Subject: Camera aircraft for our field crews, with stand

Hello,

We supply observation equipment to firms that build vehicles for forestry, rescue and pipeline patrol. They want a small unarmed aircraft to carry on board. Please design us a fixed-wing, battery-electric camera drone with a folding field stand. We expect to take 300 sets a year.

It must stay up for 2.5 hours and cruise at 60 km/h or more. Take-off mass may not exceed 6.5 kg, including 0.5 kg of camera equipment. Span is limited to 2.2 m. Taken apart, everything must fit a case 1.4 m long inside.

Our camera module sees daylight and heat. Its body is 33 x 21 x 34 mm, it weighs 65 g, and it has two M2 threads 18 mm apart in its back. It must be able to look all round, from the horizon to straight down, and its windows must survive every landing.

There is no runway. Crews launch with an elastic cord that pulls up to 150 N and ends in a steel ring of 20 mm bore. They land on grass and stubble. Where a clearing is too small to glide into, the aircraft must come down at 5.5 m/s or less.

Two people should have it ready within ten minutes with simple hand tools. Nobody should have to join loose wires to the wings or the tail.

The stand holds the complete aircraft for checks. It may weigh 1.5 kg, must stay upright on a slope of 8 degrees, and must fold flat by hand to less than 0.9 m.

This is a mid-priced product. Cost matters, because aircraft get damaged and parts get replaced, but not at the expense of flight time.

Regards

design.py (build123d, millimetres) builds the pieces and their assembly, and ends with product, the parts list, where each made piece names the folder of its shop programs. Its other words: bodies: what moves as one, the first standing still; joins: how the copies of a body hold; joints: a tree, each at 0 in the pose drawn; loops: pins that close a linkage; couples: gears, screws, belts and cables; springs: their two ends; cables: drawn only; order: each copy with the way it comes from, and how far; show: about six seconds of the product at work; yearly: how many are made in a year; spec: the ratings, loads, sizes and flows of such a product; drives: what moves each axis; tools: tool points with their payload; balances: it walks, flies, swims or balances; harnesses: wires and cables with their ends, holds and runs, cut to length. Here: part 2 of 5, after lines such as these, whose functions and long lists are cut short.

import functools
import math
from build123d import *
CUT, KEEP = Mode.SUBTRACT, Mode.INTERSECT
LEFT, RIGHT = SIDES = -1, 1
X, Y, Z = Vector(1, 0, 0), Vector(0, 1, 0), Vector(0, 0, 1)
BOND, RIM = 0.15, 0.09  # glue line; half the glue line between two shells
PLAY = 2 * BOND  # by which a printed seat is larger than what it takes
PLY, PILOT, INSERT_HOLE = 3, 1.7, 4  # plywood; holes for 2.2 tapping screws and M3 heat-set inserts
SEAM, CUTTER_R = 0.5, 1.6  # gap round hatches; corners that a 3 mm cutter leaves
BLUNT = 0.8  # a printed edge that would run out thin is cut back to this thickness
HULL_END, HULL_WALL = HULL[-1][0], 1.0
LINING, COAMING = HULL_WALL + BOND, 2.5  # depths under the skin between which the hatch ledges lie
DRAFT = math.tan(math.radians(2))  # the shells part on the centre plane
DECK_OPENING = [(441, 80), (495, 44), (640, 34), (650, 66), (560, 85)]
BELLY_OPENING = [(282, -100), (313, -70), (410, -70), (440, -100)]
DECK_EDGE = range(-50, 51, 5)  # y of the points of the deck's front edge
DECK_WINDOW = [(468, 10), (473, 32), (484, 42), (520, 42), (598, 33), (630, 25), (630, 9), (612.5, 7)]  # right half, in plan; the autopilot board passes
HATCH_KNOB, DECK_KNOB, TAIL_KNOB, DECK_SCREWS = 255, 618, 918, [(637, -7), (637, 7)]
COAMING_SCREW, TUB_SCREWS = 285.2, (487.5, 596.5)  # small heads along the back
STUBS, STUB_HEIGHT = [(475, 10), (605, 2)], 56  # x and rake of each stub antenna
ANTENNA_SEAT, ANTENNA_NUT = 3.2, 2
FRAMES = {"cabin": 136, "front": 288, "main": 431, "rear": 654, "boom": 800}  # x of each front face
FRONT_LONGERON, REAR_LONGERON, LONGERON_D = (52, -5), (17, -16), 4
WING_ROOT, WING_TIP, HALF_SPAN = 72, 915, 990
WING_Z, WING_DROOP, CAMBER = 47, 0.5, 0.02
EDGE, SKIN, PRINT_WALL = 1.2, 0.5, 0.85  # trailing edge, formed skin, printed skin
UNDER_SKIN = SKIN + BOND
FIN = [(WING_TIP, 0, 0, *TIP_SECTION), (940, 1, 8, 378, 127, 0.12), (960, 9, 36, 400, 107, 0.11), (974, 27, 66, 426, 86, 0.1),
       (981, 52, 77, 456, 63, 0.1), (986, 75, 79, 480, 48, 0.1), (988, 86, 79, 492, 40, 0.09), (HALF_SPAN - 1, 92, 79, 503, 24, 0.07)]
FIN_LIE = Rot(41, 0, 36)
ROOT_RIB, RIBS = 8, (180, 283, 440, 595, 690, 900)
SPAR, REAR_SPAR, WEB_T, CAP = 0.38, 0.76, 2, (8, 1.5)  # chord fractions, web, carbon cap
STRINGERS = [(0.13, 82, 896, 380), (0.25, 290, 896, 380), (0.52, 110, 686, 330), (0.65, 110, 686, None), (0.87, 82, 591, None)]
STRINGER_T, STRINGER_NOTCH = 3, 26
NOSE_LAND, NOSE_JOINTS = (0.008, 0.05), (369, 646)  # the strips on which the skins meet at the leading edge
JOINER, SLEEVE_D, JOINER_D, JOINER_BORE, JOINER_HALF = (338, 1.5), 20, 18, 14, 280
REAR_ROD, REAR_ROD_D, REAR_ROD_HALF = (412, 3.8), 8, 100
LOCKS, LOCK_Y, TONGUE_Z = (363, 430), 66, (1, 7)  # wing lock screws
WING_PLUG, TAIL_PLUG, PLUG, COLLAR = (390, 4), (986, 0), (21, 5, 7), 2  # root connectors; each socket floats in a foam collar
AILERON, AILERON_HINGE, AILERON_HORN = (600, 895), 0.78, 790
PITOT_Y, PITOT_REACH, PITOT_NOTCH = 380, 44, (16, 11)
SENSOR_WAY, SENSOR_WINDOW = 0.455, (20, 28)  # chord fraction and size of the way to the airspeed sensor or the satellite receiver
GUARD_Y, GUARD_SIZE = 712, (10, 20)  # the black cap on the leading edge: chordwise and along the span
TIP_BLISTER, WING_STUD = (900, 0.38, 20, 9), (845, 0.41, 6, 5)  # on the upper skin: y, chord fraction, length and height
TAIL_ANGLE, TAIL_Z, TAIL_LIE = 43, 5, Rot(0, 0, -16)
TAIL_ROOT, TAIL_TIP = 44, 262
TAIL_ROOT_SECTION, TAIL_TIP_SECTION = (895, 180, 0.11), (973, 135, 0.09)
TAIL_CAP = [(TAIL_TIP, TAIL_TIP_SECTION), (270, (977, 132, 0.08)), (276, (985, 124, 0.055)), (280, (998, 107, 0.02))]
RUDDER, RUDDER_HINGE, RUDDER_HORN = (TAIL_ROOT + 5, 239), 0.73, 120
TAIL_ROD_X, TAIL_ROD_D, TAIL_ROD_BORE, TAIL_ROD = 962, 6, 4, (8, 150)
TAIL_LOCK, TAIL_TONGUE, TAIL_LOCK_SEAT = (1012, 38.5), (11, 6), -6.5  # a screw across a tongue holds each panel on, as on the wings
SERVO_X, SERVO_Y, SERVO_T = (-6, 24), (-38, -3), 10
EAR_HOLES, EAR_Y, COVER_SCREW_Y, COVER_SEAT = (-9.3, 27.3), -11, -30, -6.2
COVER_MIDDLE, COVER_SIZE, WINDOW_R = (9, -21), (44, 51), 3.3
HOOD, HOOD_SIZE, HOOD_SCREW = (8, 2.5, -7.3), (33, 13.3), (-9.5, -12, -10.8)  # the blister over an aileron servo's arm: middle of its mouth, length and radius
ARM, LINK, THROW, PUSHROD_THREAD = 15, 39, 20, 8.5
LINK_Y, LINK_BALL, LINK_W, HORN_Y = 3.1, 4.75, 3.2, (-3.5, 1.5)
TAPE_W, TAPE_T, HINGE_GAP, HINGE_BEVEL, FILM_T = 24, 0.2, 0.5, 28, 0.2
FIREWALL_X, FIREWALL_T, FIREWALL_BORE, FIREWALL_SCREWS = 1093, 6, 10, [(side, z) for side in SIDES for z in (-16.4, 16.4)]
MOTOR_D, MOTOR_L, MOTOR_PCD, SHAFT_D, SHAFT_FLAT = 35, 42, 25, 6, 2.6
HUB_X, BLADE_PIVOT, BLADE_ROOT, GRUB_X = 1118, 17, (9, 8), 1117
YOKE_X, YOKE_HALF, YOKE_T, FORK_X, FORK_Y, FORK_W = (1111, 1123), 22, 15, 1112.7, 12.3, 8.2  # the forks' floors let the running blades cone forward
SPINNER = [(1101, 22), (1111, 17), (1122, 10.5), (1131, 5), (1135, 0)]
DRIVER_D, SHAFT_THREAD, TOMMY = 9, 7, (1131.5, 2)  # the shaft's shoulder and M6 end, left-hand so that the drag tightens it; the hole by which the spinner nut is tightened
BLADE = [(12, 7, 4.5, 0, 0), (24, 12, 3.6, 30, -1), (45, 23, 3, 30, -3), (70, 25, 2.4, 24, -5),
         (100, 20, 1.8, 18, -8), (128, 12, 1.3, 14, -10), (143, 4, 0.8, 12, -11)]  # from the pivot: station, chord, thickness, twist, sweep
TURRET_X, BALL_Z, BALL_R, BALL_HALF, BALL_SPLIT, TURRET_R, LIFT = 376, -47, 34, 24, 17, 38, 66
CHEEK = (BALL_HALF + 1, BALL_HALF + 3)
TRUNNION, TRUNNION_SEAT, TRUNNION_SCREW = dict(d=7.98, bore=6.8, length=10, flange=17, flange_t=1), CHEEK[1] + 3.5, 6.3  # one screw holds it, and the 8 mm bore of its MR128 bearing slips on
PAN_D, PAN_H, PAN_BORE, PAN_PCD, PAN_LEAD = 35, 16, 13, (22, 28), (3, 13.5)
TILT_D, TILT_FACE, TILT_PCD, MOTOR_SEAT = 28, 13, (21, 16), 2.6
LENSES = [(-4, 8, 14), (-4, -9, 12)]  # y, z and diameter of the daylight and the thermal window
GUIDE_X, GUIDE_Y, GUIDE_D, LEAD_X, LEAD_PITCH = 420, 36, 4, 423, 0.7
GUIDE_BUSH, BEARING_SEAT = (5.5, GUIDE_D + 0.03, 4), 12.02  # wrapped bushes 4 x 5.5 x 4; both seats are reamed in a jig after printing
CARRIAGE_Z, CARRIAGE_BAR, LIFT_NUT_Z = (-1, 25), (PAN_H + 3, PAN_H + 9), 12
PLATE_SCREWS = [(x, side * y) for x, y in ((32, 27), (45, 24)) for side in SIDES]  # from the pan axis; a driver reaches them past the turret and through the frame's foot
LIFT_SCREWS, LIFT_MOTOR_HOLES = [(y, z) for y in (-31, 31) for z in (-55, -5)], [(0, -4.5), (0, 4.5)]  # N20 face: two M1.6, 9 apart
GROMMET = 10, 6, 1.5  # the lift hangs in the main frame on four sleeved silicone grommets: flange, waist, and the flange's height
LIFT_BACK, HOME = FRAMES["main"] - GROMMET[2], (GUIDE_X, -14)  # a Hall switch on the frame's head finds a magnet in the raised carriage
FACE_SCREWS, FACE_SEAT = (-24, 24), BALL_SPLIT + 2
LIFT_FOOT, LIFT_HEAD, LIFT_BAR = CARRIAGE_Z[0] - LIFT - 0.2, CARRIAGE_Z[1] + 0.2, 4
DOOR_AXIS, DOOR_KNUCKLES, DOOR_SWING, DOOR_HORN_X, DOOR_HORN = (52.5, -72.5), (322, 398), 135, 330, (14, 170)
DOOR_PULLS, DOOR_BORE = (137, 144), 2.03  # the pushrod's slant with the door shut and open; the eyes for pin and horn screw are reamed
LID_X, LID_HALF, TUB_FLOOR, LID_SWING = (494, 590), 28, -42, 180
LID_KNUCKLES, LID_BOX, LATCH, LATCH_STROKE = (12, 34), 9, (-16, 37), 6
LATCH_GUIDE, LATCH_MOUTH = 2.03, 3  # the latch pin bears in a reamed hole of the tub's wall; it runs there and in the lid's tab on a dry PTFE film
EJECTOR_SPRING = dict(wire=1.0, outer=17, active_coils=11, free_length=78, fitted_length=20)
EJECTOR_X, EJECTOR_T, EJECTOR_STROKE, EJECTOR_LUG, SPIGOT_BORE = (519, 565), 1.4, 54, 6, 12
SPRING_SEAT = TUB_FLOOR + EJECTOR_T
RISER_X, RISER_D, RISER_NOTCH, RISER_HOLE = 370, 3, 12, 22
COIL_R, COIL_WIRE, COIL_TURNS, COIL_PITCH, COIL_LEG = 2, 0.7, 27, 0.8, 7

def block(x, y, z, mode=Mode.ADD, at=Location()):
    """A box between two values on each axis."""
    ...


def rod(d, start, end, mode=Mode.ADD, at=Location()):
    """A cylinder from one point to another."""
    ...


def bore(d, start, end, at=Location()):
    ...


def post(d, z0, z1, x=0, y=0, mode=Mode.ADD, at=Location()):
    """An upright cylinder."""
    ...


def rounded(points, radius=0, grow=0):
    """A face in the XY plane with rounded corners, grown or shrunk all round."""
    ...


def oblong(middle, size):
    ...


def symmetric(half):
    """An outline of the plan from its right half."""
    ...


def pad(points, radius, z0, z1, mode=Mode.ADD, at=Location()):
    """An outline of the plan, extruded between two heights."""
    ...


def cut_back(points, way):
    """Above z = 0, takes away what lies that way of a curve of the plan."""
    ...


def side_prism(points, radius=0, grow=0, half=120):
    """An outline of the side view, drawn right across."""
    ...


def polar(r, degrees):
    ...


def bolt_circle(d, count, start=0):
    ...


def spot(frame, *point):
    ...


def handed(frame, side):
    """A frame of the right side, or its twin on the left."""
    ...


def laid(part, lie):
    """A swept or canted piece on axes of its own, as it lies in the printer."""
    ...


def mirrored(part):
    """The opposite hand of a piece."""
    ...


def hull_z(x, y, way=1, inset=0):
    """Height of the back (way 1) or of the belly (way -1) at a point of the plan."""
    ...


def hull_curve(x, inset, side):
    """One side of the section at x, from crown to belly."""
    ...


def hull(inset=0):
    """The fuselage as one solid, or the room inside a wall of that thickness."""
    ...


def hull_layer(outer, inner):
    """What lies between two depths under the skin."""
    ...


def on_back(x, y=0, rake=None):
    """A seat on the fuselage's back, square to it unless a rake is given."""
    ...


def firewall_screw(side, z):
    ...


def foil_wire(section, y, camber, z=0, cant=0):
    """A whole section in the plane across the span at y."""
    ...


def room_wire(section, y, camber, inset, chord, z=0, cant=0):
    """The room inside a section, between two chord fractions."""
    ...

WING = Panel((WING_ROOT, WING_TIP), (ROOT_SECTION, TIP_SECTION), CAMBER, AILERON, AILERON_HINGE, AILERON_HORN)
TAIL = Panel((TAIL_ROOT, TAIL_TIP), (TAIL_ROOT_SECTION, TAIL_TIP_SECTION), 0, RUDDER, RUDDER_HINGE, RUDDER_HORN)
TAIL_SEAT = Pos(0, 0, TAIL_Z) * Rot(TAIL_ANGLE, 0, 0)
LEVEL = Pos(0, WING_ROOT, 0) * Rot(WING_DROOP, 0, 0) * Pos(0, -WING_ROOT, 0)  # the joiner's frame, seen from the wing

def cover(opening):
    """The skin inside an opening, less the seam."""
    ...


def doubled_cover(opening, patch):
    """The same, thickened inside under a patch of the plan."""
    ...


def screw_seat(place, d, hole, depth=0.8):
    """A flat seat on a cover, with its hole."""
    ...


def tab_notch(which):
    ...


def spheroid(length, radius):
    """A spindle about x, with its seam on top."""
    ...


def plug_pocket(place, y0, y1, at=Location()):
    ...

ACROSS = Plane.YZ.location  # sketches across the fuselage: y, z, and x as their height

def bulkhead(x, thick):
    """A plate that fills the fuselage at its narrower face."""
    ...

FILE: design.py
def make_tail_frame():
    x0, x1 = TAIL_ROD_X - 4.5, TAIL_ROD_X + 4.5
    with BuildPart() as frame:
        bulkhead(x0, x1 - x0)
        pad([(-30, -8), (-12, -8), (-10, -28), (10, -28), (12, -8), (30, -8), (29, 16), (4, -2), (-4, -2), (-29, 16)], 2, x0, x1, CUT, ACROSS)
        post(14, x0, x1, 0, 25, CUT, ACROSS)
        block((x1, x1 + 8), (20, 25), (-10.5, -8))  # a hook for the phase leads' tie
        block((x1 + 6.5, x1 + 8), (20, 25), (-12.5, -8))
        for side in SIDES:
            post(LONGERON_D + PLAY, x0, x1, side * REAR_LONGERON[0], REAR_LONGERON[1], CUT, ACROSS)
            bore(TAIL_ROD_D + PLAY, (TAIL_ROD_X, side * TAIL_ROD[0], 0), (TAIL_ROD_X, side * 50, 0), handed(TAIL_SEAT, side))
    return frame.part


FIREWALL_R = [round(hull_curve(x, HULL_WALL + 0.12, RIGHT).distance_to((x, 0, 0)), 2) for x in (FIREWALL_X, FIREWALL_X + FIREWALL_T)]
FIREWALL_HOLES = (3.4, bolt_circle(MOTOR_PCD, 4, 45)), (12, bolt_circle(27, 4))  # motor face: four M3 on a 25 mm circle; cooling air
FIREWALL_TAPS = [(Pos(FIREWALL_X, 0, 0) * ACROSS).inverse() * firewall_screw(*screw) for screw in FIREWALL_SCREWS]
FIREWALL_TAP_DEPTH = 6.7  # from the outside of the shell


def make_firewall():
    """Its rim is tapered like the tail cone, and takes four screws through the shells; z runs aft."""
    with BuildPart() as wall:
        Cone(*FIREWALL_R, FIREWALL_T, align=(Align.CENTER, Align.CENTER, Align.MIN))
        post(FIREWALL_BORE, 0, FIREWALL_T, mode=CUT)
        for d, points in FIREWALL_HOLES:
            for x, y in points:
                post(d, 0, FIREWALL_T, x, y, CUT)
        for place in FIREWALL_TAPS:
            post(2.5, -FIREWALL_TAP_DEPTH, 0, mode=CUT, at=place)
    return wall.part


def make_tube(d, inside, length):
    """Carbon or steel rod and tube, along z about its middle."""
    with BuildPart() as tube:
        Cylinder(d / 2, length)
        chamfer(tube.edges().filter_by(GeomType.CIRCLE), 0.3)
        if inside:
            Hole(inside / 2)
    return tube.part


# ---------------------------------------------------------------- wing
def aileron_bay(way, grow=0):
    """The aileron's room in a skin, with draft; the skin is drawn round it as a flange."""
    ends = [WING.point(y, AILERON_HINGE) for y in (AILERON[0] - 1, AILERON[1] + 1)]
    outline = [(p.X - HINGE_GAP, p.Y) for p in ends] + [(530, p.Y) for p in ends[::-1]]
    return Solid.make_loft([Pos(0, 0, way * z) * rounded(outline, CUTTER_R, grow + (z - 7) * DRAFT).outer_wire() for z in (-7, 12)], True)


def servo_window():
    return [tuple(spot(WING.servo, x, y, -7))[:2] for x, y in oblong(COVER_MIDDLE, (COVER_SIZE[0] + 0.6, COVER_SIZE[1] + 0.6))]


def sensor_window():
    return oblong((WING.point(PITOT_Y, SENSOR_WAY).X, PITOT_Y), SENSOR_WINDOW)


def pitot_notch(play=0):
    return oblong((WING.section(PITOT_Y)[0] - 2, PITOT_Y), (PITOT_NOTCH[0] - play, PITOT_NOTCH[1] - play))


def wing_skin(way, pitot=False):
    sections = []
    for y in (WING_ROOT, WING_TIP - BOND):
        outer, inner = WING.skin_line(y, way), WING.skin_line(y, way, SKIN)
        inner[-1] = Vector(outer[-1].X, y, inner[-1].Z)
        steps = list(range(len(outer)))
        sections.append(Wire([Edge.make_spline(outer, parameters=steps), Edge.make_line(outer[-1], inner[-1]),
                              Edge.make_spline(inner[::-1], parameters=steps), Edge.make_line(inner[0], outer[0])]))
    with BuildPart() as skin:
        add(WING.room(AILERON[0] - 5, AILERON[1] + 5, SKIN / 2, (0.7, 0.96)))
        add(aileron_bay(way, SKIN), mode=KEEP)
        block((400, 600), WING.span, (way * RIM, way * 20), KEEP)
        add(Solid.make_loft(sections, True))
        add(aileron_bay(way), mode=CUT)
        if way < 0:
            pad(servo_window(), WINDOW_R, -30, 30, CUT)
            pad(sensor_window(), WINDOW_R, -30, 30, CUT)
        if pitot:
            pad(pitot_notch(), CUTTER_R, -30, 30, CUT)
    return skin.part


def make_right_upper_skin():
    return wing_skin(1)


def make_right_lower_skin():
    return wing_skin(-1)


def make_left_upper_skin():
    return mirrored(wing_skin(1, pitot=True))


def make_left_lower_skin():
    return mirrored(wing_skin(-1, pitot=True))


SPAR_SPAN = WING_ROOT + ROOT_RIB + 0.15, RIBS[-1] - PLY / 2 - 0.15


def spar_frame(f, span):
    """A frame on a spar's root, in the chord plane, with y along the spar."""
    a, b = (Vector(WING.point(y, f).X, y, 0) for y in span)
    return Plane(a, (b - a).cross(Z), Z).location, (b - a).length


def cap_frame(way):
    a, b = (WING.point(y, SPAR, way, UNDER_SKIN + 0.06 + CAP[1] / 2) for y in SPAR_SPAN)
    across = WING.point(500, SPAR + 0.02, way) - WING.point(500, SPAR - 0.02, way)
    normal = across.cross(b - a)
    return Plane((a + b) / 2, (b - a).cross(normal), normal).location


def make_spar_cap():
    with BuildPart() as cap:
        Box(CAP[0], SPAR_SPAN[1] - SPAR_SPAN[0], CAP[1])
    return cap.part


def web(f, span, inset, thick=WEB_T):
    """An upright plate along the span, slotted from below for each rib that it crosses. Gives its length for each mm of span."""
    length = spar_frame(f, span)[1]
    stretch = length / (span[1] - span[0])
    corners = [(s, WING.point(y, f, way, inset).Z) for s, y, way in ((0, span[0], -1), (length, span[1], -1), (length, span[1], 1), (0, span[0], 1))]
    pad(corners, 0, -thick / 2, thick / 2, at=ACROSS)
    for y in RIBS:
        if span[0] < y < span[1]:
            s = (y - span[0]) * stretch
            block((-2, 2), (s - PLY / 2 - 0.2, s + PLY / 2 + 0.2), (-20, WING.middle(y, f).Z + 0.05), CUT)
    return stretch


def make_spar_web():
    with BuildPart() as plate:
        stretch = web(SPAR, SPAR_SPAN, UNDER_SKIN + CAP[1] + 0.13)
        pad(oblong(((PITOT_Y - SPAR_SPAN[0]) * stretch, 2), (13, 7)), 3, -2, 2, CUT, ACROSS)
    return plate.part


def make_rear_spar():
    with BuildPart() as plate:
        web(REAR_SPAR, SPAR_SPAN, UNDER_SKIN + 0.12)
    return plate.part


def make_stringer(f, start, end, notch):
    with BuildPart() as plate:
        stretch = web(f, (start, end), UNDER_SKIN, STRINGER_T)
        if notch:
            pad(oblong(((notch - start) * stretch, 8), (STRINGER_NOTCH, 23)), 3, -2, 2, CUT, ACROSS)
    return plate.part


def make_nose_strip(side, k):
    """A third of the channel inside the leading edge; on the left the pitot mount lies between the first two."""
    ends = SPAR_SPAN[0], *NOSE_JOINTS, RIBS[-1] + PLY / 2
    y0, y1 = 2 * PITOT_Y - ends[k] if (side, k) == (LEFT, 1) else ends[k], ends[k + 1]
    with BuildPart() as strip:
        add(WING.room(y0 + BOND, y1 - BOND, UNDER_SKIN, NOSE_LAND))
        add(WING.room(y0, y1, UNDER_SKIN + PRINT_WALL + 0.1, (NOSE_LAND[0] + 0.008, NOSE_LAND[1] + 0.01)), mode=CUT)
    return strip.part if side == RIGHT else mirrored(strip.part)


def make_edge_guard(side):
    ends = [GUARD_Y + way * GUARD_SIZE[1] / 2 for way in (-1, 1)]
    with BuildPart() as guard:
        add(Solid.make_loft([foil_wire((x - 1.4, chord + 2, ratio + 0.016), y, CAMBER) for y in ends for x, chord, ratio in [WING.section(y)]], True))
        pad([(WING.section(y)[0] + reach, y) for reach, row in ((-5, ends), (GUARD_SIZE[0], ends[::-1])) for y in row], 0, -20, 20, KEEP)
        add(Pos(-BOND, 0, 0) * WING.solid(ends[0] - 1, ends[1] + 1), mode=CUT)
    return guard.part if side == RIGHT else mirrored(guard.part)


def make_tip_blister():
    length, height = TIP_BLISTER[2:]
    with BuildPart() as blister:
        add(side_prism([(-length / 2, 0), (length / 2, 0), (length / 2, height / 2), (length / 4, height), (-length / 2, 1.5)], half=4))
        fillet(blister.edges().filter_by(Axis.Y).group_by(Axis.Z)[-1], 2)
    return blister.part


def make_wing_stud():
    d, height = WING_STUD[2:]
    with BuildPart() as stud:
        post(d, 0, height)
        fillet(stud.edges().sort_by(Axis.Z)[-1], 2.5)
        pad(oblong((-d / 2, 0), (2 * d + 1, d + 1)), 3, 0, 1.5)
    return stud.part


LEAD_WAY = 0.585  # chord fraction at which the servo lead passes the ribs


def make_rib(y):
    section, spar = WING.section(y), WING.middle(y, SPAR)
    last = REAR_SPAR - (WEB_T / 2 + 0.15) / section[1] if AILERON[0] < y < AILERON[1] else 0.93
    with BuildPart() as rib:
        outline = room_wire(section, -PLY / 2, CAMBER, UNDER_SKIN + 0.04, (NOSE_LAND[1] + 0.002, last))
        add(Solid.extrude(Face(outline), Y * PLY))
        for f, start, end, thick in [(SPAR, *SPAR_SPAN, WEB_T), (REAR_SPAR, SPAR_SPAN[0], AILERON[0], WEB_T), *[(*row[:3], STRINGER_T) for row in STRINGERS]]:
            if start < y < end:
                slot = WING.middle(y, f)
                block((slot.X - thick / 2 - 0.2, slot.X + thick / 2 + 0.2), (-2, 2), (slot.Z - 0.05, 30), CUT)
        for way in (1, -1):
            block((spar.X - CAP[0] / 2 - 0.3, spar.X + CAP[0] / 2 + 0.3), (-2, 2), (WING.point(y, SPAR, way, UNDER_SKIN + CAP[1] + 0.3).Z, way * 30), CUT)
        holes = [(WING.middle(y, LEAD_WAY), 9)]
        if y < JOINER_HALF + 10:
            holes.append((spot(LEVEL, JOINER[0], y, JOINER[1]), SLEEVE_D + 0.2))
        for p, d in holes:
            bore(d, (p.X, -2, p.Z), (p.X, 2, p.Z))
    return rib.part


def make_sleeve_saddle():
    """Leads the joiner's end load into the spar web. About the sleeve's axis."""
    y1 = RIBS[1] - PLY / 2 - BOND
    face = [(WING.point(y, SPAR).X - JOINER[0] - WEB_T / 2 - BOND, y) for y in (y1 - 30, y1)]
    with BuildPart() as saddle:
        pad([*face, *[(6, y) for _, y in face[::-1]]], 0, -9, 9)
        bore(SLEEVE_D + PLAY, (0, 0, 0), (0, y1, 0))
        bore(12, (19, 0, 0), (19, y1, 0))
    return saddle.part


@functools.cache
def make_right_root_rib():
    y0, y1 = WING_ROOT, WING_ROOT + ROOT_RIB
    with BuildPart() as rib:
        add(WING.room(y0, y1, UNDER_SKIN + 0.02, (0.008, 0.96)))
        for chord in ((0.04, 0.23), (0.79, 0.87)):
            add(WING.room(y0 + 1.5, y1 + 1, 2.4, chord), mode=CUT)
        for (x, z), d in ((JOINER, SLEEVE_D + PLAY), (REAR_ROD, REAR_ROD_D + PLAY)):
            bore(d, (x, y0 - 1, z), (x, y1 + 1, z), LEVEL)
        plug_pocket(WING_PLUG, y0 - 1, y1 + 1, LEVEL)
        for x in LOCKS:
            pad(oblong((x, LOCK_Y + 4), (12, 16)), 3, *TONGUE_Z, at=LEVEL)
            post(INSERT_HOLE, *TONGUE_Z, x, LOCK_Y, CUT, LEVEL)
    return rib.part


def make_left_root_rib():
    return mirrored(make_right_root_rib())


@functools.cache
def make_right_tip_fin():
    spigot = RIBS[-1] + PLY / 2 + BOND
    hollow = [(WING_TIP + 2, *FIN[0][1:]), *FIN[1:7]]
    with BuildPart() as fin:
        add(Solid.make_loft([foil_wire(row[3:], row[0], CAMBER, *row[1:3]) for row in FIN]))
        add(Solid.make_loft([room_wire(row[3:], row[0], CAMBER, 1.3, (0.1, 0.68), *row[1:3]) for row in hollow]), mode=CUT)
        add(WING.room(spigot, WING_TIP, UNDER_SKIN + 0.02, (0.04, 0.8)))
        add(WING.room(spigot - 1, WING_TIP + 4, 2.6, (0.13, 0.62)), mode=CUT)
    return laid(fin.part, FIN_LIE)


def make_left_tip_fin():
    return mirrored(make_right_tip_fin())


def control_surface(panel):
    """Hollow, hinged at its upper nose, bevelled below, with its horn."""
    def behind(gap, knee):
        lean = math.tan(math.radians(HINGE_BEVEL))
        return panel.hinge * side_prism([(gap, 5), (gap, -knee), (gap + (21 - knee) * lean, -21), (90, -21), (90, 5)], half=300)

    with BuildPart() as flap:
        add(panel.solid(*panel.flap))
        add(behind(HINGE_GAP, 1), mode=KEEP)
        horn = [(-4, -panel.lever - 3.5), (4, -panel.lever - 3.5), (22, -5.5), (7, -5.5), (-4, -panel.lever + 2)]
        add(panel.hinge * Pos(0, sum(HORN_Y) / 2, 0) * side_prism(horn, 1.5, half=(HORN_Y[1] - HORN_Y[0]) / 2))
        add(panel.room(panel.flap[0] - 1, panel.flap[1] + 1, PRINT_WALL, (0.6, 0.93)) & behind(HINGE_GAP + 1.9, 2.6), mode=CUT)
        bore(2 + PLAY, (0, -6, -panel.lever), (0, 5, -panel.lever), panel.hinge)
    return flap.part


def make_right_aileron():
    return control_surface(WING)


def make_left_aileron():
    return mirrored(control_surface(WING))


def make_hinge_tape(panel):
    with BuildPart() as tape:
        pad(oblong((0, 0), (TAPE_W, panel.flap[1] - panel.flap[0] - 4)), 1, 0, TAPE_T)
    return tape.part


def make_sensor_patch():
    with BuildPart() as patch:  # self-adhesive film
        pad(oblong((0, 0), [size + 8 for size in SENSOR_WINDOW]), 5, 0, FILM_T)
    return patch.part


def servo_pocket(at):
    """Room for a servo, its ears, its arm and its lead, and the seat and screw holes of its cover."""
    top = SERVO_T / 2 + 0.05
    block((SERVO_X[0] - 0.2, SERVO_X[1] + 0.2), (SERVO_Y[0] - 0.2, SERVO_Y[1] + 0.2), (-20, SERVO_T / 2 + PLAY), CUT, at)
    block((EAR_HOLES[0] - 2.7, EAR_HOLES[1] + 2.7), (EAR_Y - 3.2, EAR_Y + 3.2), (-20, 1), CUT, at)
    post(PILOT, 0, 6, EAR_HOLES[0], EAR_Y, CUT, at)  # the front ear is screwed; the pocket and the cover hold the case
    block((-8, 8), (SERVO_Y[1], 2.5), (-20, 4.2), CUT, at)
    block((4.5, 13.5), (SERVO_Y[0] - 8.7, SERVO_Y[0]), (-20, 3), CUT, at)  # open to the cover: the servo goes in and out with its plug on
    block((4.5, 13.5), (SERVO_Y[0] - 14, SERVO_Y[0]), (-3, 3), CUT, at)
    pad(oblong(COVER_MIDDLE, (COVER_SIZE[0] + 0.5, COVER_SIZE[1] + 0.5)), 3.2, -20, -top, CUT, at)
    for x in EAR_HOLES:
        post(PILOT, -8, 2, x, COVER_SCREW_Y, CUT, at)


def servo_surround(at, mode, top=20):
    pad(oblong(COVER_MIDDLE, (COVER_SIZE[0] + 4, COVER_SIZE[1] + 8)), 2, -20, top, mode, at)


@functools.cache
def make_right_servo_frame():
    with BuildPart() as frame:
        add(WING.room(AILERON_HORN - 60, AILERON_HORN + 20, UNDER_SKIN + 0.04, (0.3, 0.85)))
        servo_surround(WING.servo, KEEP)
        servo_pocket(WING.servo)
        block((10, SERVO_X[1] + 0.2), (SERVO_Y[0] - 0.2, SERVO_Y[1] + 0.2), (0, 20), CUT, WING.servo)
    return frame.part


def make_left_servo_frame():
    return mirrored(make_right_servo_frame())


@functools.cache
def make_servo_cover(panel):
    with BuildPart() as lid:
        add(panel.solid(*panel.span))
        pad(oblong(COVER_MIDDLE, COVER_SIZE), 3, -20, -SERVO_T / 2 - 0.05, KEEP, panel.servo)
        block((-9.5, 9.5), (-2.2, 2.2), (-20, 0), CUT, panel.servo)
        for x in EAR_HOLES:
            post(2.4, -20, 0, x, COVER_SCREW_Y, CUT, panel.servo)
            post(4.8, -20, COVER_SEAT, x, COVER_SCREW_Y, CUT, panel.servo)
        if panel is WING:
            post(PILOT, -20, 0, *HOOD_SCREW[:2], CUT, panel.servo)
    return lid.part


def make_servo_hood(side):
    (x, y, z), place = HOOD_SCREW, WING.servo * Pos(HOOD)
    with BuildPart() as hood:
        add(place * spheroid(*HOOD_SIZE))
        pad(oblong((x, y + 2), (6.5, 10)), 2, z, -6, at=WING.servo)
        add(place * spheroid(HOOD_SIZE[0] - 2, HOOD_SIZE[1] - 1), mode=CUT)
        block((0, 40), (-20, 20), (-20, 20), CUT, place)
        block((-40, 40), (-20, 20), (1, 20), CUT, place)
        add(Pos(0, 0, -0.02) * WING.solid(*WING.span), mode=CUT)
        post(2.4, -20, 0, x, y, CUT, WING.servo)
    return hood.part if side == RIGHT else mirrored(hood.part)


def make_pitot_mount():
    x = WING.section(PITOT_Y)[0]
    with BuildPart() as mount:
        add(WING.solid(PITOT_Y - 9, PITOT_Y + 9))
        pad(pitot_notch(0.4), CUTTER_R, -20, 20, KEEP)
        add(WING.room(PITOT_Y - 11, PITOT_Y + 11, UNDER_SKIN + 0.02, (0.012, 0.1)))
        add(Solid.make_cone(3.1, 4.8, 14, Plane((x - 9, PITOT_Y, 0), z_dir=X)))
        bore(4 + PLAY, (x - 10, PITOT_Y, 0), (x + 30, PITOT_Y, 0))
    return mirrored(mount.part)


def make_pitot_probe():
    with BuildPart() as probe:
        rod(4, (-PITOT_REACH, 0, 0), (22, 0, 0))
        block((21, 26), (-4.5, 4.5), (-2.5, 2.5))
        for side in SIDES:  # total and static pressure
            rod(2, (26, side * 2.5, 0), (30, side * 2.5, 0))
        bore(1.5, (-PITOT_REACH, 0, 0), (-20, 0, 0))
    return probe.part


TAG_X, TAG_Y, TAG_T = -PITOT_REACH + 21, 3.6, 0.5
RING_EYE, RING_R, RING_WIRE = (-PITOT_REACH - 1, 7.5), 8, 1.2


def make_pitot_cover():
    with BuildPart() as cap:
        rod(7, (-PITOT_REACH, 0, 0), (-12, 0, 0))
        with Locations((-PITOT_REACH, 0, 0)):
            Sphere(6)
        block((TAG_X - 6, TAG_X + 6), (0, TAG_Y), (-3, 3))
        pad(oblong((RING_EYE[0], RING_EYE[1] - 1), (7, 9)), 3, -1.5, 1.5)
        post(RING_WIRE + 0.3, -1.5, 1.5, *RING_EYE, CUT)
        bore(3.6, (-PITOT_REACH - 0.5, 0, 0), (0, 0, 0))  # stretched a tenth on the probe
    return cap.part


def make_pull_ring():
    with BuildPart() as ring:
        Torus(RING_R, RING_WIRE / 2)
    return ring.part


def make_tag():
    with BuildPart() as tag:
        pad([(-8, 11), (-6, -14), (5, -21), (8, 11)], 1.5, -TAG_T, 0)
    return tag.part


# ---------------------------------------------------------------- tail
@functools.cache
def make_right_tail_panel():
    with BuildPart() as room:
        add(TAIL.room(TAIL_ROOT + 2, TAIL_TIP - 2, PRINT_WALL, (0.012, RUDDER_HINGE - 0.012)))
        add(Solid.make_loft([room_wire(section, y, 0, 1.3, (0.05, 0.7)) for y, section in ((TAIL_TIP - 3, TAIL_TIP_SECTION), TAIL_CAP[1])], True))
        rod(TAIL_ROD_D + 2.3, (TAIL_ROD_X, 0, 0), (TAIL_ROD_X, TAIL_ROD[1] + 2, 0), CUT)
        block((TAIL_ROD_X - 0.6, TAIL_ROD_X + 0.6), (0, TAIL_ROD[1]), (-20, 20), CUT)
        block((985, 1030), (195, 196.2), (-20, 20), CUT)
        servo_surround(TAIL.servo, CUT, -3.8)
        block((SERVO_X[0] - 1.3, SERVO_X[1] + 1.3), (SERVO_Y[0] - 1.3, SERVO_Y[1] + 1.3), (-20, 20), CUT, TAIL.servo)
        for x in EAR_HOLES:
            post(5, -20, 1, x, COVER_SCREW_Y, CUT, TAIL.servo)
        post(5.2, 0, 20, EAR_HOLES[0], EAR_Y, CUT, TAIL.servo)
    with BuildPart() as bay:
        block((-HINGE_GAP, 90), (-150, 200), (-30, 30), at=TAIL.hinge)
        block((900, 1200), (0, RUDDER[1] + 1.5), (-30, 30), KEEP)
    with BuildPart() as panel:
        add(TAIL.solid(TAIL_ROOT, TAIL_TIP))
        add(Solid.make_loft([foil_wire(section, y, 0) for y, section in TAIL_CAP]))
        add([room.part, bay.part], mode=CUT)
        servo_pocket(TAIL.servo)
        plug_pocket(TAIL_PLUG, TAIL_ROOT - 1, TAIL_ROOT + 6)
        bore(TAIL_ROD_D + PLAY, (TAIL_ROD_X, 0, 0), (TAIL_ROD_X, TAIL_ROD[1] + 5, 0))
        pad(oblong((TAIL_LOCK[0], TAIL_LOCK[1] + 1.5), (TAIL_TONGUE[0], 12)), 2, -TAIL_TONGUE[1] / 2, TAIL_TONGUE[1] / 2)
        post(3.4, -5, 5, *TAIL_LOCK, CUT)
        post(INSERT_HOLE, TAIL_TONGUE[1] / 2 - 4, 5, *TAIL_LOCK, CUT)  # the screw draws the insert against this shoulder
        for x in (912, 928, 944):  # the powder leaves here
            bore(11, (x, TAIL_ROOT - 1, 0), (x, TAIL_ROOT + 3, 0))
    return laid(panel.part, TAIL_LIE)


def make_left_tail_panel():
    return mirrored(make_right_tail_panel())


def make_right_ruddervator():
    return control_surface(TAIL)


def make_left_ruddervator():
    return mirrored(control_surface(TAIL))


# ---------------------------------------------------------------- servo and linkage
def make_servo():
    with BuildPart() as case:
        block(SERVO_X, SERVO_Y, (-SERVO_T / 2, SERVO_T / 2))
        chamfer(case.edges().filter_by(Axis.Y), 0.8)
        block((EAR_HOLES[0] - 2.5, EAR_HOLES[1] + 2.5), (EAR_Y - 3, EAR_Y + 3), (-1, 1))
        for x in EAR_HOLES:
            post(2.4, -1, 1, x, EAR_Y, CUT)
        bore(5.06, (0, -9, 0), (0, 0, 0))
    return case.part


def make_servo_arm():
    with BuildPart() as arm:
        with BuildSketch(Plane.XZ):
            Circle(3.5)
            with Locations((0, -ARM / 2)):
                SlotCenterToCenter(ARM, 5, rotation=90)
        extrude(amount=1.5, both=True)
        rod(5, (0, -8.95, 0), (0, 0, 0))
        bore(2, (0, -2, -ARM), (0, 2, -ARM))
    return arm.part


def make_ball_link():
    with BuildPart() as link:
        rod(6.5, (0, -1.25, 0), (0, 1.25, 0))
        block((0, 7), (-1.1, 1.1), (-1.4, 1.4))
        rod(3, (6, 0, 0), (14, 0, 0))
        Sphere(LINK_BALL / 2 + 0.04, rotation=(90, 0, 180), mode=CUT)
        bore(2, (7, 0, 0), (14, 0, 0))
    return link.part


def make_link_ball():
    with BuildPart() as ball:
        Sphere(LINK_BALL / 2, rotation=(90, 0, 0))
        block((-3, 3), (-LINK_W / 2, LINK_W / 2), (-3, 3), KEEP)
        bore(2.05, (0, -2, 0), (0, 2, 0))
    return ball.part


PUSHROD = LINK - 16


def make_pushrod():
    return make_tube(2, 0, PUSHROD)


# ---------------------------------------------------------------- propulsion
def make_motor_stator():
    with BuildPart() as stator:  # z runs aft from the mounting face
        post(MOTOR_D, -6, 0)
        post(28, -MOTOR_L + 7, -6)
        block((15, 22.4), (-5.5, 5.5), (-6, -3))
        post(SHAFT_D + 0.06, -MOTOR_L, 0, mode=CUT)
        for x, y in bolt_circle(MOTOR_PCD, 4, 45):
            post(3, -6, 0, x, y, CUT)
    return stator.part


def make_motor_rotor():
    end = YOKE_X[1] + SHAFT_THREAD - 1 - FIREWALL_X
    with BuildPart() as bell:
        post(MOTOR_D, -MOTOR_L, -6.2)
        chamfer(bell.edges().sort_by(Axis.Z)[0], 2)
        post(29, -MOTOR_L + 4, -6, mode=CUT)
        for x, y in bolt_circle(19, 5):
            post(6, -MOTOR_L, -MOTOR_L + 4, x, y, CUT)
        post(SHAFT_D, -MOTOR_L, end)
        post(10, -MOTOR_L + 4, -MOTOR_L + 6.9)
        for side in SIDES:
            block((-3, 3), (side * SHAFT_FLAT, side * 4), (GRUB_X - FIREWALL_X - 2.5, GRUB_X - FIREWALL_X + 2.5), CUT)
        post(DRIVER_D, 0.5, YOKE_X[0] - FIREWALL_X)
    return bell.part


def make_propeller_yoke():
    with BuildPart() as yoke:
        block(YOKE_X, (-YOKE_HALF, YOKE_HALF), (-YOKE_T / 2, YOKE_T / 2))
        for side in SIDES:  # forks for 8 mm blade roots on 3 mm pins; their walls stop the blades
            block((FORK_X, YOKE_X[1]), (side * FORK_Y, side * YOKE_HALF), (-FORK_W / 2, FORK_W / 2), CUT)
            post(3.1, -YOKE_T, YOKE_T, HUB_X, side * BLADE_PIVOT, CUT)
        fillet([e for e in yoke.edges().filter_by(Axis.X) if abs(abs(e.center().Y) - FORK_Y) < 0.01], CUTTER_R)
        bore(SHAFT_D + 0.02, (YOKE_X[0], 0, 0), (YOKE_X[1], 0, 0))
        post(3, -YOKE_T, YOKE_T, GRUB_X, 0, CUT)
    return yoke.part


def spinner_form():
    with BuildPart() as form:
        with BuildSketch():
            with BuildLine():
                Spline(*SPINNER, tangents=[(1, -0.4), (0, -1)])
                Polyline(SPINNER[-1], (SPINNER[0][0], 0), SPINNER[0])
            make_face()
        revolve(axis=Axis.X)
    return form.part


def make_spinner():
    x, r = SPINNER[0]
    with BuildPart() as cone:
        add(spinner_form())
        block((x, YOKE_X[1] - PLAY), (-30, 30), (-30, 30), KEEP)
        block((YOKE_X[0] - BOND, YOKE_X[1]), (-30, 30), (-YOKE_T / 2 - BOND, YOKE_T / 2 + BOND), CUT)
        add(Solid.make_cone(r - 1.5, r - 5.7, YOKE_X[0] - x - 1.5, Plane.YZ.offset(x)), mode=CUT)
        bore(DRIVER_D + 0.5, (x, 0, 0), (YOKE_X[1], 0, 0))
        post(3.6, -30, 30, GRUB_X, 0, CUT)
    return cone.part


def make_spinner_nut():
    """Clamps the yoke against the shaft's shoulder."""
    with BuildPart() as nut:
        add(spinner_form())
        block((YOKE_X[1], SPINNER[-1][0] + 1), (-30, 30), (-30, 30), KEEP)
        bore(SHAFT_D, (YOKE_X[1], 0, 0), (YOKE_X[1] + SHAFT_THREAD, 0, 0))
        post(TOMMY[1], -10, 10, TOMMY[0], 0, CUT)
    return nut.part


def make_blade():
    """Folded: it trails along x from its pivot."""
    wide, thick = BLADE_ROOT
    with BuildPart() as blade:
        with BuildSketch():
            with Locations((5.5, 0)):
                SlotCenterToCenter(11, wide)
        extrude(amount=thick / 2, both=True)
        chamfer(blade.edges().filter_by(Plane.XY), 1.2)
        for x, chord, thickness, twist, sweep in BLADE:
            with BuildSketch(Plane.YZ.offset(x)):
                with Locations((sweep, 0)):
                    Ellipse(chord / 2, thickness / 2, rotation=90 + twist)
        loft()
        post(3.1, -thick, thick, mode=CUT)
    return blade.part

# ---------------------------------------------------------------- camera door
# y and z of the linkage's pins, shut and open, and of the servo's axis. The servo's end point is set 2 degrees past shut, so that it draws the door onto its stop
DOOR_PIN, DOOR_PIN_OPEN = (Vector(DOOR_AXIS) + Vector(polar(DOOR_HORN[0], DOOR_HORN[1] + turn)) for turn in (0, DOOR_SWING))
DOOR_ARM_PIN, DOOR_ARM_OPEN = (pin + Vector(polar(LINK, pull)) for pin, pull in zip((DOOR_PIN, DOOR_PIN_OPEN), DOOR_PULLS))
DOOR_HALF_STROKE = (DOOR_ARM_PIN - DOOR_ARM_OPEN).length / 2
DOOR_SHAFT = (DOOR_ARM_PIN + DOOR_ARM_OPEN) / 2 + Z.cross(DOOR_ARM_PIN - DOOR_ARM_OPEN).normalized() * math.sqrt(ARM ** 2 - DOOR_HALF_STROKE ** 2)
DOOR_SERVO = Plane((DOOR_HORN_X, DOOR_SHAFT.X, DOOR_SHAFT.Y), -Y, Z).location
DOOR_PIN_LENGTH = DOOR_KNUCKLES[1] - DOOR_KNUCKLES[0] + 12
DOOR_SERVO_SWING = int(2 * math.degrees(math.asin(DOOR_HALF_STROKE / ARM)))


def make_camera_door():
    (y, z), nut = DOOR_AXIS, DOOR_HORN_X + HORN_Y[0]
    with BuildPart() as inside:  # two ribs, the horn, and backing for the finger recess
        for x in (DOOR_KNUCKLES[0] + 0.3, DOOR_KNUCKLES[1] - 4.3):
            block((x, x + 4), (-60, 60), (-90, z))
        add(hull(5), mode=CUT)
        horn = [(DOOR_PIN.X + 3.5, DOOR_PIN.Y + 3.5), (DOOR_PIN.X - 3.5, DOOR_PIN.Y + 3.5), (14, -90), (DOOR_PIN.X + 3.5, -90)]
        pad(horn, 2, nut - 1.6, DOOR_HORN_X + HORN_Y[1], at=ACROSS)
        pad([(DOOR_PIN.X + u, DOOR_PIN.Y + v) for u, v in bolt_circle(4.85, 6, 90)], 0, nut - 5, nut, CUT, ACROSS)  # a pocket holds the M2 nut
        pad([(-47, -71.5), (-34, -78.5), (-34, -90), (-55, -90), (-55, -71.5)], 0, 363, 397, at=ACROSS)
        add(hull(0.5), mode=KEEP)
    with BuildPart() as recess:
        add(side_prism(oblong((380, -76), (28, 4.4)), 2, half=30).moved(Pos(0, -45, 0)))
        add(hull(0.5), mode=CUT)
    with BuildPart() as door:
        cover(BELLY_OPENING)
        add(inside.part)
        add(recess.part, mode=CUT)
        for x in (DOOR_KNUCKLES[0] + 0.3, DOOR_KNUCKLES[1] - 8.3):
            post(5, x, x + 8, y, z, at=ACROSS)
            block((x, x + 8), (y - 9.5, y), (z - 2.4, z + 0.5))
        post(DOOR_BORE, *DOOR_KNUCKLES, y, z, CUT, ACROSS)
        post(DOOR_BORE, DOOR_HORN_X - 6, DOOR_HORN_X + 5, DOOR_PIN.X, DOOR_PIN.Y, CUT, ACROSS)
    return door.part


def make_door_hinge():
    (y, z), (x0, x1) = DOOR_AXIS, DOOR_KNUCKLES
    with BuildPart() as leaf:
        pad([(y - 6, z + 4), (y + 1.5, z + 4), (y + 7.5, z + 13), (y - 6, z + 13)], 0, x0 - 6, x1 + 6, at=ACROSS)
        for x in (x0 - 6, x1):
            post(5, x, x + 6, y, z, at=ACROSS)
            block((x, x + 6), (y - 1.5, y + 2.4), (z, z + 7))
        add(hull(-BOND), mode=CUT)
        post(DOOR_BORE, x0 - 6, x1 + 6, y, z, CUT, ACROSS)
    return leaf.part


def make_door_stop():
    with BuildPart() as stop:
        add(hull_layer(LINING, COAMING))
        block((FRAMES["front"] + PLY + 0.1, 358), (-70, 0), (DOOR_AXIS[1] + PLAY, -62), KEEP)
    return stop.part


def make_door_servo_cradle():
    """The servo hangs under it, so that its screws face the door."""
    wall = FRAMES["front"] + PLY + 0.1 - DOOR_HORN_X
    with BuildPart() as cradle:
        block((EAR_HOLES[0] - 3, EAR_HOLES[1] + 3), (wall, wall + 2), (SERVO_T / 2 + PLAY, 22))
        for x in EAR_HOLES:
            pad([(wall, 1), (EAR_Y + 3, 1), (EAR_Y + 3, 7), (wall + 2, 18), (wall, 18)], 0, x - 3, x + 3, at=ACROSS)
            post(PILOT, 0, 12, x, EAR_Y, CUT)
    return cradle.part


# ---------------------------------------------------------------- camera lift and turret
def make_lift_frame():
    back, head = LIFT_BACK, LIFT_HEAD + LIFT_BAR
    with BuildPart() as frame:
        for z in (LIFT_FOOT - LIFT_BAR, LIFT_HEAD):
            block((GUIDE_X - 4.5, back), (-GUIDE_Y - 7, GUIDE_Y + 7), (z, z + LIFT_BAR))
        for side in SIDES:
            block((back - 2, back), (side * 27, side * (GUIDE_Y + 7)), (LIFT_FOOT, LIFT_HEAD))
            block((back - 9, back), (side * (GUIDE_Y + 5), side * (GUIDE_Y + 7)), (LIFT_FOOT, LIFT_HEAD))
            post(GUIDE_D + PLAY, LIFT_FOOT - LIFT_BAR, head, GUIDE_X, side * GUIDE_Y, CUT)  # the carriage spaces the rods while their glue sets
        block((back - 1.3, back), (-GUIDE_Y - 7, GUIDE_Y + 7), (head, head + 4))
        block((LEAD_X - 2.6, LEAD_X + 2.6), (-6.5, 6.5), (LIFT_HEAD, head - 2), CUT)
        for x, y in LIFT_MOTOR_HOLES:
            post(1.6 + PLAY, LIFT_HEAD, head, LEAD_X + x, y, CUT)
        for y, z in LIFT_SCREWS:
            post(3.4, back - 2, back, y, z, CUT, ACROSS)
        block((GUIDE_X - 3.5, GUIDE_X + 0.5), (21, 23), (LIFT_HEAD, head), CUT)  # slots for a cable tie
        block((GUIDE_X - 3.5, GUIDE_X + 0.5), (13, 15), (LIFT_HEAD, head), CUT)
        post(4.4, LIFT_FOOT - LIFT_BAR, head, LEAD_X, 0, CUT)
        for x, y in PLATE_SCREWS[2:]:
            post(6.5, LIFT_FOOT - LIFT_BAR, LIFT_FOOT, TURRET_X + x, y, CUT)
    return frame.part


def make_lift_motor():
    with BuildPart() as motor:
        block((-5, 5), (-6, 6), (0, 9))
        post(12, 9, 27)
        block((-5, 5), (-6, 6), (0, 27), KEEP)
        post(3.06, 0, 6, mode=CUT)
        for x, y in LIFT_MOTOR_HOLES:
            post(1.6, 0, 2.6, x, y, CUT)
    return motor.part


LEAD_SCREW = GUIDE_ROD = round(LIFT_HEAD - LIFT_FOOT + 2 * LIFT_BAR)


def make_lift_screw():
    with BuildPart() as screw:
        post(4, -LEAD_SCREW, -0.1)
        post(3, -1, 5.95)
    return screw.part


def make_carriage():
    """About the pan axis."""
    guide, lead = GUIDE_X - TURRET_X, LEAD_X - TURRET_X
    with BuildPart() as carriage:
        pad(oblong((guide - 5.5, 0), (21, 2 * GUIDE_Y)), 3, *CARRIAGE_BAR)
        block((lead - 7.5, lead + 5.5), (-6, 6), (LIFT_NUT_Z - 3, CARRIAGE_BAR[0]))
        block((guide, lead + 5.5), (-6.5, 6.5), CARRIAGE_BAR, CUT)  # the motor's screws pass
        for side in SIDES:
            post(9, *CARRIAGE_Z, guide, side * GUIDE_Y)
            post(GUIDE_BUSH[0] - 0.02, *CARRIAGE_Z, guide, side * GUIDE_Y, CUT)
        block((lead - 4.3, lead + 6), (-3.5 - BOND, 3.5 + BOND), (LIFT_NUT_Z - PLAY, LIFT_NUT_Z + 3.2), CUT)  # pocket for an ISO 4032 M4 nut
        post(4.6, *CARRIAGE_Z, lead, 0, CUT)
        post(4 + PLAY, CARRIAGE_BAR[1] - 2.3, CARRIAGE_BAR[1], HOME[0] - TURRET_X, HOME[1], CUT)
        for x, y in PLATE_SCREWS:
            post(3.4, *CARRIAGE_BAR, x, y, CUT)
            post(INSERT_HOLE, CARRIAGE_BAR[1] - 4, CARRIAGE_BAR[1], x, y, CUT)
    return carriage.part


def make_grommet():
    flange, waist, height = GROMMET
    with BuildPart() as grommet:
        post(waist, 0, PLY)
        for z in (-height, PLY):
            post(flange, z, z + height)
        Hole(1.55)
    return grommet.part


def make_turret_plate():
    """Four screws free it from the carriage, with the whole turret, through the open camera door."""
    top = CARRIAGE_BAR[0]
    with BuildPart() as plate:
        pad(symmetric([(-24, 8), (-10, 20), (28, 31), (49, 31), (49, 16), (24, 10)]), 3, PAN_H, top)
        for x, y in PLATE_SCREWS:
            post(3.4, PAN_H, top, x, y, CUT)
        post(12.4 + PLAY, PAN_H, top, mode=CUT)
        post(8, PAN_H, top, *PAN_LEAD, CUT)
        block((-20, -17), (-2.5, 2.5), (PAN_H, top), CUT)  # slot for a cable tie
        for x, y in bolt_circle(PAN_PCD[1], 3):
            post(2.4, PAN_H, top, x, y, CUT)
    return plate.part


def make_gimbal_stator(d, height, hole, pcd, count):
    """A gimbal motor stands on its rotor's face at z = 0."""
    with BuildPart() as stator:
        post(d, height - 5, height)
        post(d - 6.06, 4.05, height - 5)
        if hole:
            post(hole, 0, height, mode=CUT)
        for x, y in bolt_circle(pcd, count):
            post(2, height - 4.5, height, x, y, CUT)
    return stator.part


def make_gimbal_rotor(d, height, hole, pcd, count):
    with BuildPart() as rotor:
        post(d, 0, height - 5.2)
        post(d - 6, 4, height, mode=CUT)
        if hole:
            post(hole, 0, height, mode=CUT)
        for x, y in bolt_circle(pcd, count):
            post(2, 0, 4, x, y, CUT)
    return rotor.part


def make_slip_ring():
    with BuildPart() as capsule:
        post(12.4, 5, PAN_H + 3)
        post(20, PAN_H + 3, PAN_H + 5)
        post(6.06, 5, 12, mode=CUT)
    return capsule.part


def make_slip_ring_rotor():
    with BuildPart() as rotor:
        post(6, -2, 11.95)
    return rotor.part


def make_turret_yoke():
    roof = BALL_Z + BALL_R + 1.5

    def drum(r, top):
        with BuildPart() as body:
            post(2 * r, BALL_Z - 24, top)
            fillet(body.edges().sort_by(Axis.Z)[0], 14)
        return body.part

    with BuildPart() as room:
        add(Pos(0, 0, 1) * drum(TURRET_R - 1, -3))
        block((-50, 50), (-CHEEK[1], CHEEK[1]), (-100, roof + 1), CUT)
    with BuildPart() as yoke:
        add(drum(TURRET_R, 0))
        block((-50, 50), (-CHEEK[0], CHEEK[0]), (-100, roof), CUT)
        add(room.part, mode=CUT)
        post(6 + PLAY, -3, 0, mode=CUT)
        for x, y in bolt_circle(PAN_PCD[0], 3):
            post(6, -MOTOR_SEAT, 0, x, y)
            post(2.4, -3, 0, x, y, CUT)
            post(5, roof - 1, roof + 2, x, y, CUT)
        rod(TRUNNION["flange"], (0, -CHEEK[0], BALL_Z), (0, -TRUNNION_SEAT, BALL_Z))
        bore(TRUNNION["d"] + 0.02, (0, -CHEEK[0], BALL_Z), (0, -TRUNNION_SEAT, BALL_Z))
        bore(TRUNNION["flange"] + 1, (0, -TRUNNION_SEAT, BALL_Z), (0, -50, BALL_Z))
        bore(PILOT, (0, -CHEEK[0], BALL_Z - TRUNNION_SCREW), (0, -TRUNNION_SEAT, BALL_Z - TRUNNION_SCREW))
        bore(9, (0, CHEEK[0], BALL_Z), (0, 50, BALL_Z))
        for way in (1, -1):
            z = BALL_Z + way * TILT_PCD[1] / 2
            bore(2.4, (0, CHEEK[0], z), (0, CHEEK[1], z))
            bore(5, (0, CHEEK[1], z), (0, 50, z))
    return yoke.part


def ball_shape(inset=0):
    with BuildPart() as ball:
        Sphere(BALL_R - inset, rotation=(90, 0, 180))
        block((-50, 50), (inset - BALL_HALF, BALL_HALF - inset), (-50, 50), KEEP)
    return ball.part


CAMERA_BACK, CAMERA_SCREWS = -18, [(-4, -9), (-4, 9)]


def make_camera_ball():
    """About the ball's centre."""
    with BuildPart() as ball:
        add(ball_shape())
        add(ball_shape(1.5), mode=CUT)
        rod(TILT_D + 4, (0, TILT_FACE - MOTOR_SEAT, 0), (0, BALL_HALF, 0))
        bore(TILT_D + 1.5, (0, TILT_FACE, 0), (0, BALL_HALF, 0))
        rod(16, (0, -BALL_HALF, 0), (0, 4 - BALL_HALF, 0))
        bore(BEARING_SEAT, (0, -BALL_HALF, 0), (0, 4 - BALL_HALF, 0))  # an MR128 bearing is bonded in; the tilt motor locates the ball along its axis
        for way in (1, -1):
            z = way * TILT_PCD[0] / 2
            bore(2.4, (0, 0, z), (0, TILT_FACE, z))
            bore(4.2, (0, -BALL_HALF, z), (0, 0, z))
        for y, z in CAMERA_SCREWS:
            rod(7.5, (CAMERA_BACK, y, z), (-BALL_R, y, z))
            bore(2.4, (CAMERA_BACK, y, z), (-BALL_R, y, z))
            bore(4.6, (CAMERA_BACK - 2, y, z), (-BALL_R, y, z))
        for z in FACE_SCREWS:
            pad(oblong((BALL_SPLIT - 2.5, 0), (7, 6)), 0, *sorted((z * 7 / 8, 2 * z)))
            bore(PILOT, (0, 0, z), (BALL_SPLIT, 0, z))
        add(ball_shape(), mode=KEEP)
        block((BALL_SPLIT, 50), (-50, 50), (-50, 50), CUT)
    return ball.part


WINDOW_X = 27


def make_ball_face():
    with BuildPart() as room:
        add(ball_shape(1.5))
        block((0, WINDOW_X - 1), (-50, 50), (-50, 50), KEEP)
        for z in FACE_SCREWS:
            block((0, 50), (-3.5, 3.5), (z * 5 / 6, 2 * z), CUT)
    with BuildPart() as face:
        add(ball_shape())
        block((BALL_SPLIT, WINDOW_X + 1.5), (-50, 50), (-50, 50), KEEP)
        add(room.part, mode=CUT)
        for z in FACE_SCREWS:
            bore(2.4, (0, 0, z), (50, 0, z))
            bore(4.6, (FACE_SEAT, 0, z), (50, 0, z))
        for y, z, d in LENSES:
            bore(d - 2, (0, y, z), (50, y, z))
            bore(d + PLAY, (WINDOW_X, y, z), (50, y, z))
    return face.part


def make_camera():
    with BuildPart() as camera:
        block((CAMERA_BACK, 15), (-13, 8), (-17, 17))
        chamfer(camera.edges().filter_by(Axis.X), 2)
        for y, z, d in LENSES:
            rod(d - 1, (15, y, z), (WINDOW_X - 2, y, z))
        for y, z in CAMERA_SCREWS:
            bore(2, (CAMERA_BACK, y, z), (CAMERA_BACK + 4.5, y, z))
    return camera.part


def make_ring(outside, inside, height):
    """Windows, discs and bearing rings, standing on z = 0."""
    with BuildPart() as ring:
        post(outside, 0, height)
        if inside:
            post(inside, 0, height, mode=CUT)
    return ring.part


def make_sleeve_stop():
    return make_ring(JOINER_D - 0.1, 0, PLY)


def make_tilt_trunnion():
    with BuildPart() as pin:
        post(TRUNNION["d"], 0, TRUNNION["length"])
        chamfer(pin.edges().sort_by(Axis.Z)[-1], 0.3)
        post(TRUNNION["flange"], -TRUNNION["flange_t"], 0)
        Hole(TRUNNION["bore"] / 2)  # for the sleeved camera lead
        post(2.4, -TRUNNION["flange_t"], 0, TRUNNION_SCREW, 0, CUT)
    return pin.part


# ---------------------------------------------------------------- rear deck and parachute
LID_MIDDLE, LID_SIZE = (sum(LID_X) / 2, 0), (LID_X[1] - LID_X[0], 2 * LID_HALF)


def lid_hinge():
    """x along the pin, which lies outside the bay over the lid's right edge; z square to the skin."""
    y = LID_HALF + SEAM / 2
    a, b = (Vector(x, y, hull_z(x, y)) for x in (LID_MIDDLE[0] - LID_KNUCKLES[1], LID_MIDDLE[0] + LID_KNUCKLES[1]))
    normal = (b - a).cross(Vector(0, 2, hull_z(LID_MIDDLE[0], y + 1) - hull_z(LID_MIDDLE[0], y - 1)))
    return Plane((a + b) / 2, b - a, normal).location * Pos(0, 0, 3)


LID_HINGE = lid_hinge()
LID_PIN_LENGTH = 2 * LID_KNUCKLES[1] + 10
COIL_HALF = COIL_TURNS * COIL_PITCH / 2


def lid_outline(grow):
    return oblong(LID_MIDDLE, (LID_SIZE[0] + 2 * grow, LID_SIZE[1] + 2 * grow))


def knuckle(x0, x1, side, hole):
    """A hinge eye, with its foot on the lid (side -1) or on the deck (side 1)."""
    rod(4.6, (x0, 0, 0), (x1, 0, 0), at=LID_HINGE)
    block((x0, x1), (0, side * 8), (-1.8, 0.6), at=LID_HINGE)
    block((x0, x1), (side * 2.6, side * 8), (-3.7, 0), at=LID_HINGE)
    bore(hole, (x0, 0, 0), (x1, 0, 0), LID_HINGE)


def spring_hook(side):
    """The lip under which a leg of the torsion spring bears."""
    block((side * (COIL_HALF - 1.5), side * (LID_KNUCKLES[0] + 1)), (side * 4, side * 8), (COIL_WIRE / 2 - COIL_R, 0.2), at=LID_HINGE)


def deck_edge(y):
    """The x at which the deck's slanted front edge is BLUNT thick."""
    (x0, z0), (x1, z1) = DECK_OPENING[:2]
    x, slope = x0, (z0 - z1) / (x1 - x0)
    for _ in range(8):
        x = x0 + (z0 + SEAM * math.hypot(1, slope) + BLUNT - hull_z(x, y)) / slope
    return x


def make_rear_deck():
    inner, outer = LID_KNUCKLES
    with BuildPart() as deck:
        doubled_cover(DECK_OPENING, symmetric(DECK_WINDOW))
        cut_back([(deck_edge(y), y) for y in DECK_EDGE], -X)
        tab_notch("deck")
        pad(lid_outline(SEAM), 6 + SEAM, 0, 100, CUT)
        for x, rake in STUBS:  # SMA bulkhead sockets, 1/4-36
            screw_seat(on_back(x, rake=rake), 11, 6.35 + PLAY, ANTENNA_SEAT)
        for x, y in DECK_SCREWS:
            screw_seat(on_back(x, y), 5, 2.4, 0.5)
        screw_seat(on_back(DECK_KNOB), 11, 3.4)
        for x in TUB_SCREWS:
            screw_seat(on_back(x), 4.6, 2.4, 0.5)
        for x0, x1 in ((-outer - 5, -outer), (inner, inner + 5), (outer, outer + 5)):
            knuckle(x0, x1, 1, 2 + PLAY)
        spring_hook(1)
        block((-outer - 1, outer + 1), (3, 8), (-3.7, -COIL_R - COIL_WIRE / 2 - 0.1), at=LID_HINGE)  # the leaf that joins the eyes
        for way in (1, -1):  # the open lid lies back on it
            block((way * (inner + 0.5), way * (outer + 1)), (3, 8), (-3.7, -0.6), at=LID_HINGE)
    return deck.part


def make_parachute_lid():
    inner, outer = LID_KNUCKLES
    y, z = LATCH
    with BuildPart() as tab:
        block((LID_X[1] - 8, LID_X[1] - 5.5), (y - 4, y + 4), (z - 4, 70))
        add(hull(0.5), mode=KEEP)
        bore(2.8, (LID_X[0], y, z), (LID_X[1], y, z))
    box = on_back(LID_MIDDLE[0]) * Pos(0, 0, -LID_BOX)
    with BuildPart() as stiffener:  # a closed box keeps the lid from twisting under the ejector's springs
        pad(oblong((0, 0), (78, 44)), 5, 0, LID_BOX, at=box)
        pad(oblong((0, 0), (76, 42)), 4, 1, LID_BOX, CUT, box)
        for x in (-30, 0, 30):  # the powder leaves here
            post(8, 0, 1, x, 0, CUT, box)
        add(hull(2), mode=KEEP)
    with BuildPart() as lid:
        add(hull_layer(0, COAMING))
        pad(lid_outline(0), 6, 0, 100, KEEP)
        add(stiffener.part)
        block((-60, 60), (-4, 5), (-10, -4.9), CUT, LID_HINGE)  # this edge swings past the tub's rim
        add(tab.part)
        pad(oblong((LID_X[0], RISER_NOTCH), (13, 5)), 2, 0, 100, CUT)
        for x0, x1 in ((0.3 - outer, 12 - outer), (-inner - 8, -inner), (outer - 12, outer - 0.3)):
            knuckle(x0, x1, -1, 2.4)
        spring_hook(-1)
    return lid.part


def make_parachute_tub():
    y, z = LATCH
    with BuildPart() as rim:
        pad(lid_outline(3.5), 9, 0, 100)
        pad(oblong(LID_MIDDLE, (TUB_SCREWS[1] - TUB_SCREWS[0] + 5, 10)), 3, 0, 100)
        add(hull_layer(COAMING + BOND, COAMING + 2), mode=KEEP)
    with BuildPart() as tub:
        pad(lid_outline(-1.5), 6, TUB_FLOOR, 100)
        add(hull(COAMING + 1), mode=KEEP)
        add(rim.part)
        block((LID_X[1] - 2, LID_X[1] + 24), (y - 5, y + 5), (z - 6.6, z - 4.6))
        block((LID_X[1] - 2, LID_X[1]), (y - 5, y + 5), (z - 12, z + 4))
        pad(lid_outline(-2.5), 5, TUB_FLOOR, 100, CUT)
        bore(LATCH_GUIDE, (LID_X[1] - 4, y, z), (LID_X[1] + 1, y, z))
        add(Solid.make_cone(LATCH_MOUTH / 2, 0, LATCH_MOUTH / 2, Plane((LID_X[1], y, z), z_dir=-X)), mode=CUT)
        block(LID_X, (-EJECTOR_LUG / 2 - 0.25, EJECTOR_LUG / 2 + 0.25), (TUB_FLOOR, SPRING_SEAT + EJECTOR_LUG + EJECTOR_STROKE), CUT)  # the slots' ends stop the ejector
        for x in TUB_SCREWS:
            post(5, -9, -3.5, at=on_back(x))
            post(PILOT, -10, 0, mode=CUT, at=on_back(x))
    return tub.part


def make_tub_floor():
    """Bonded into the tub once the ejector and its springs are in."""
    with BuildPart() as floor:
        pad(lid_outline(-2.5 - BOND), 5, TUB_FLOOR - 1.1, SPRING_SEAT)
        pad(lid_outline(-1.5), 6, TUB_FLOOR - 1.1, TUB_FLOOR - 0.1)
        for x in EJECTOR_X:
            spring_spigot(x, SPRING_SEAT, SPRING_SEAT + 8)
            post(SPIGOT_BORE, TUB_FLOOR - 2, SPRING_SEAT, x, 0, CUT)  # lets air in behind the plate
    return floor.part


def spring_spigot(x, z0, z1):
    post(EJECTOR_SPRING["outer"] - 2 * EJECTOR_SPRING["wire"] - 0.6, z0, z1, x)
    post(SPIGOT_BORE, z0, z1, x, 0, CUT)
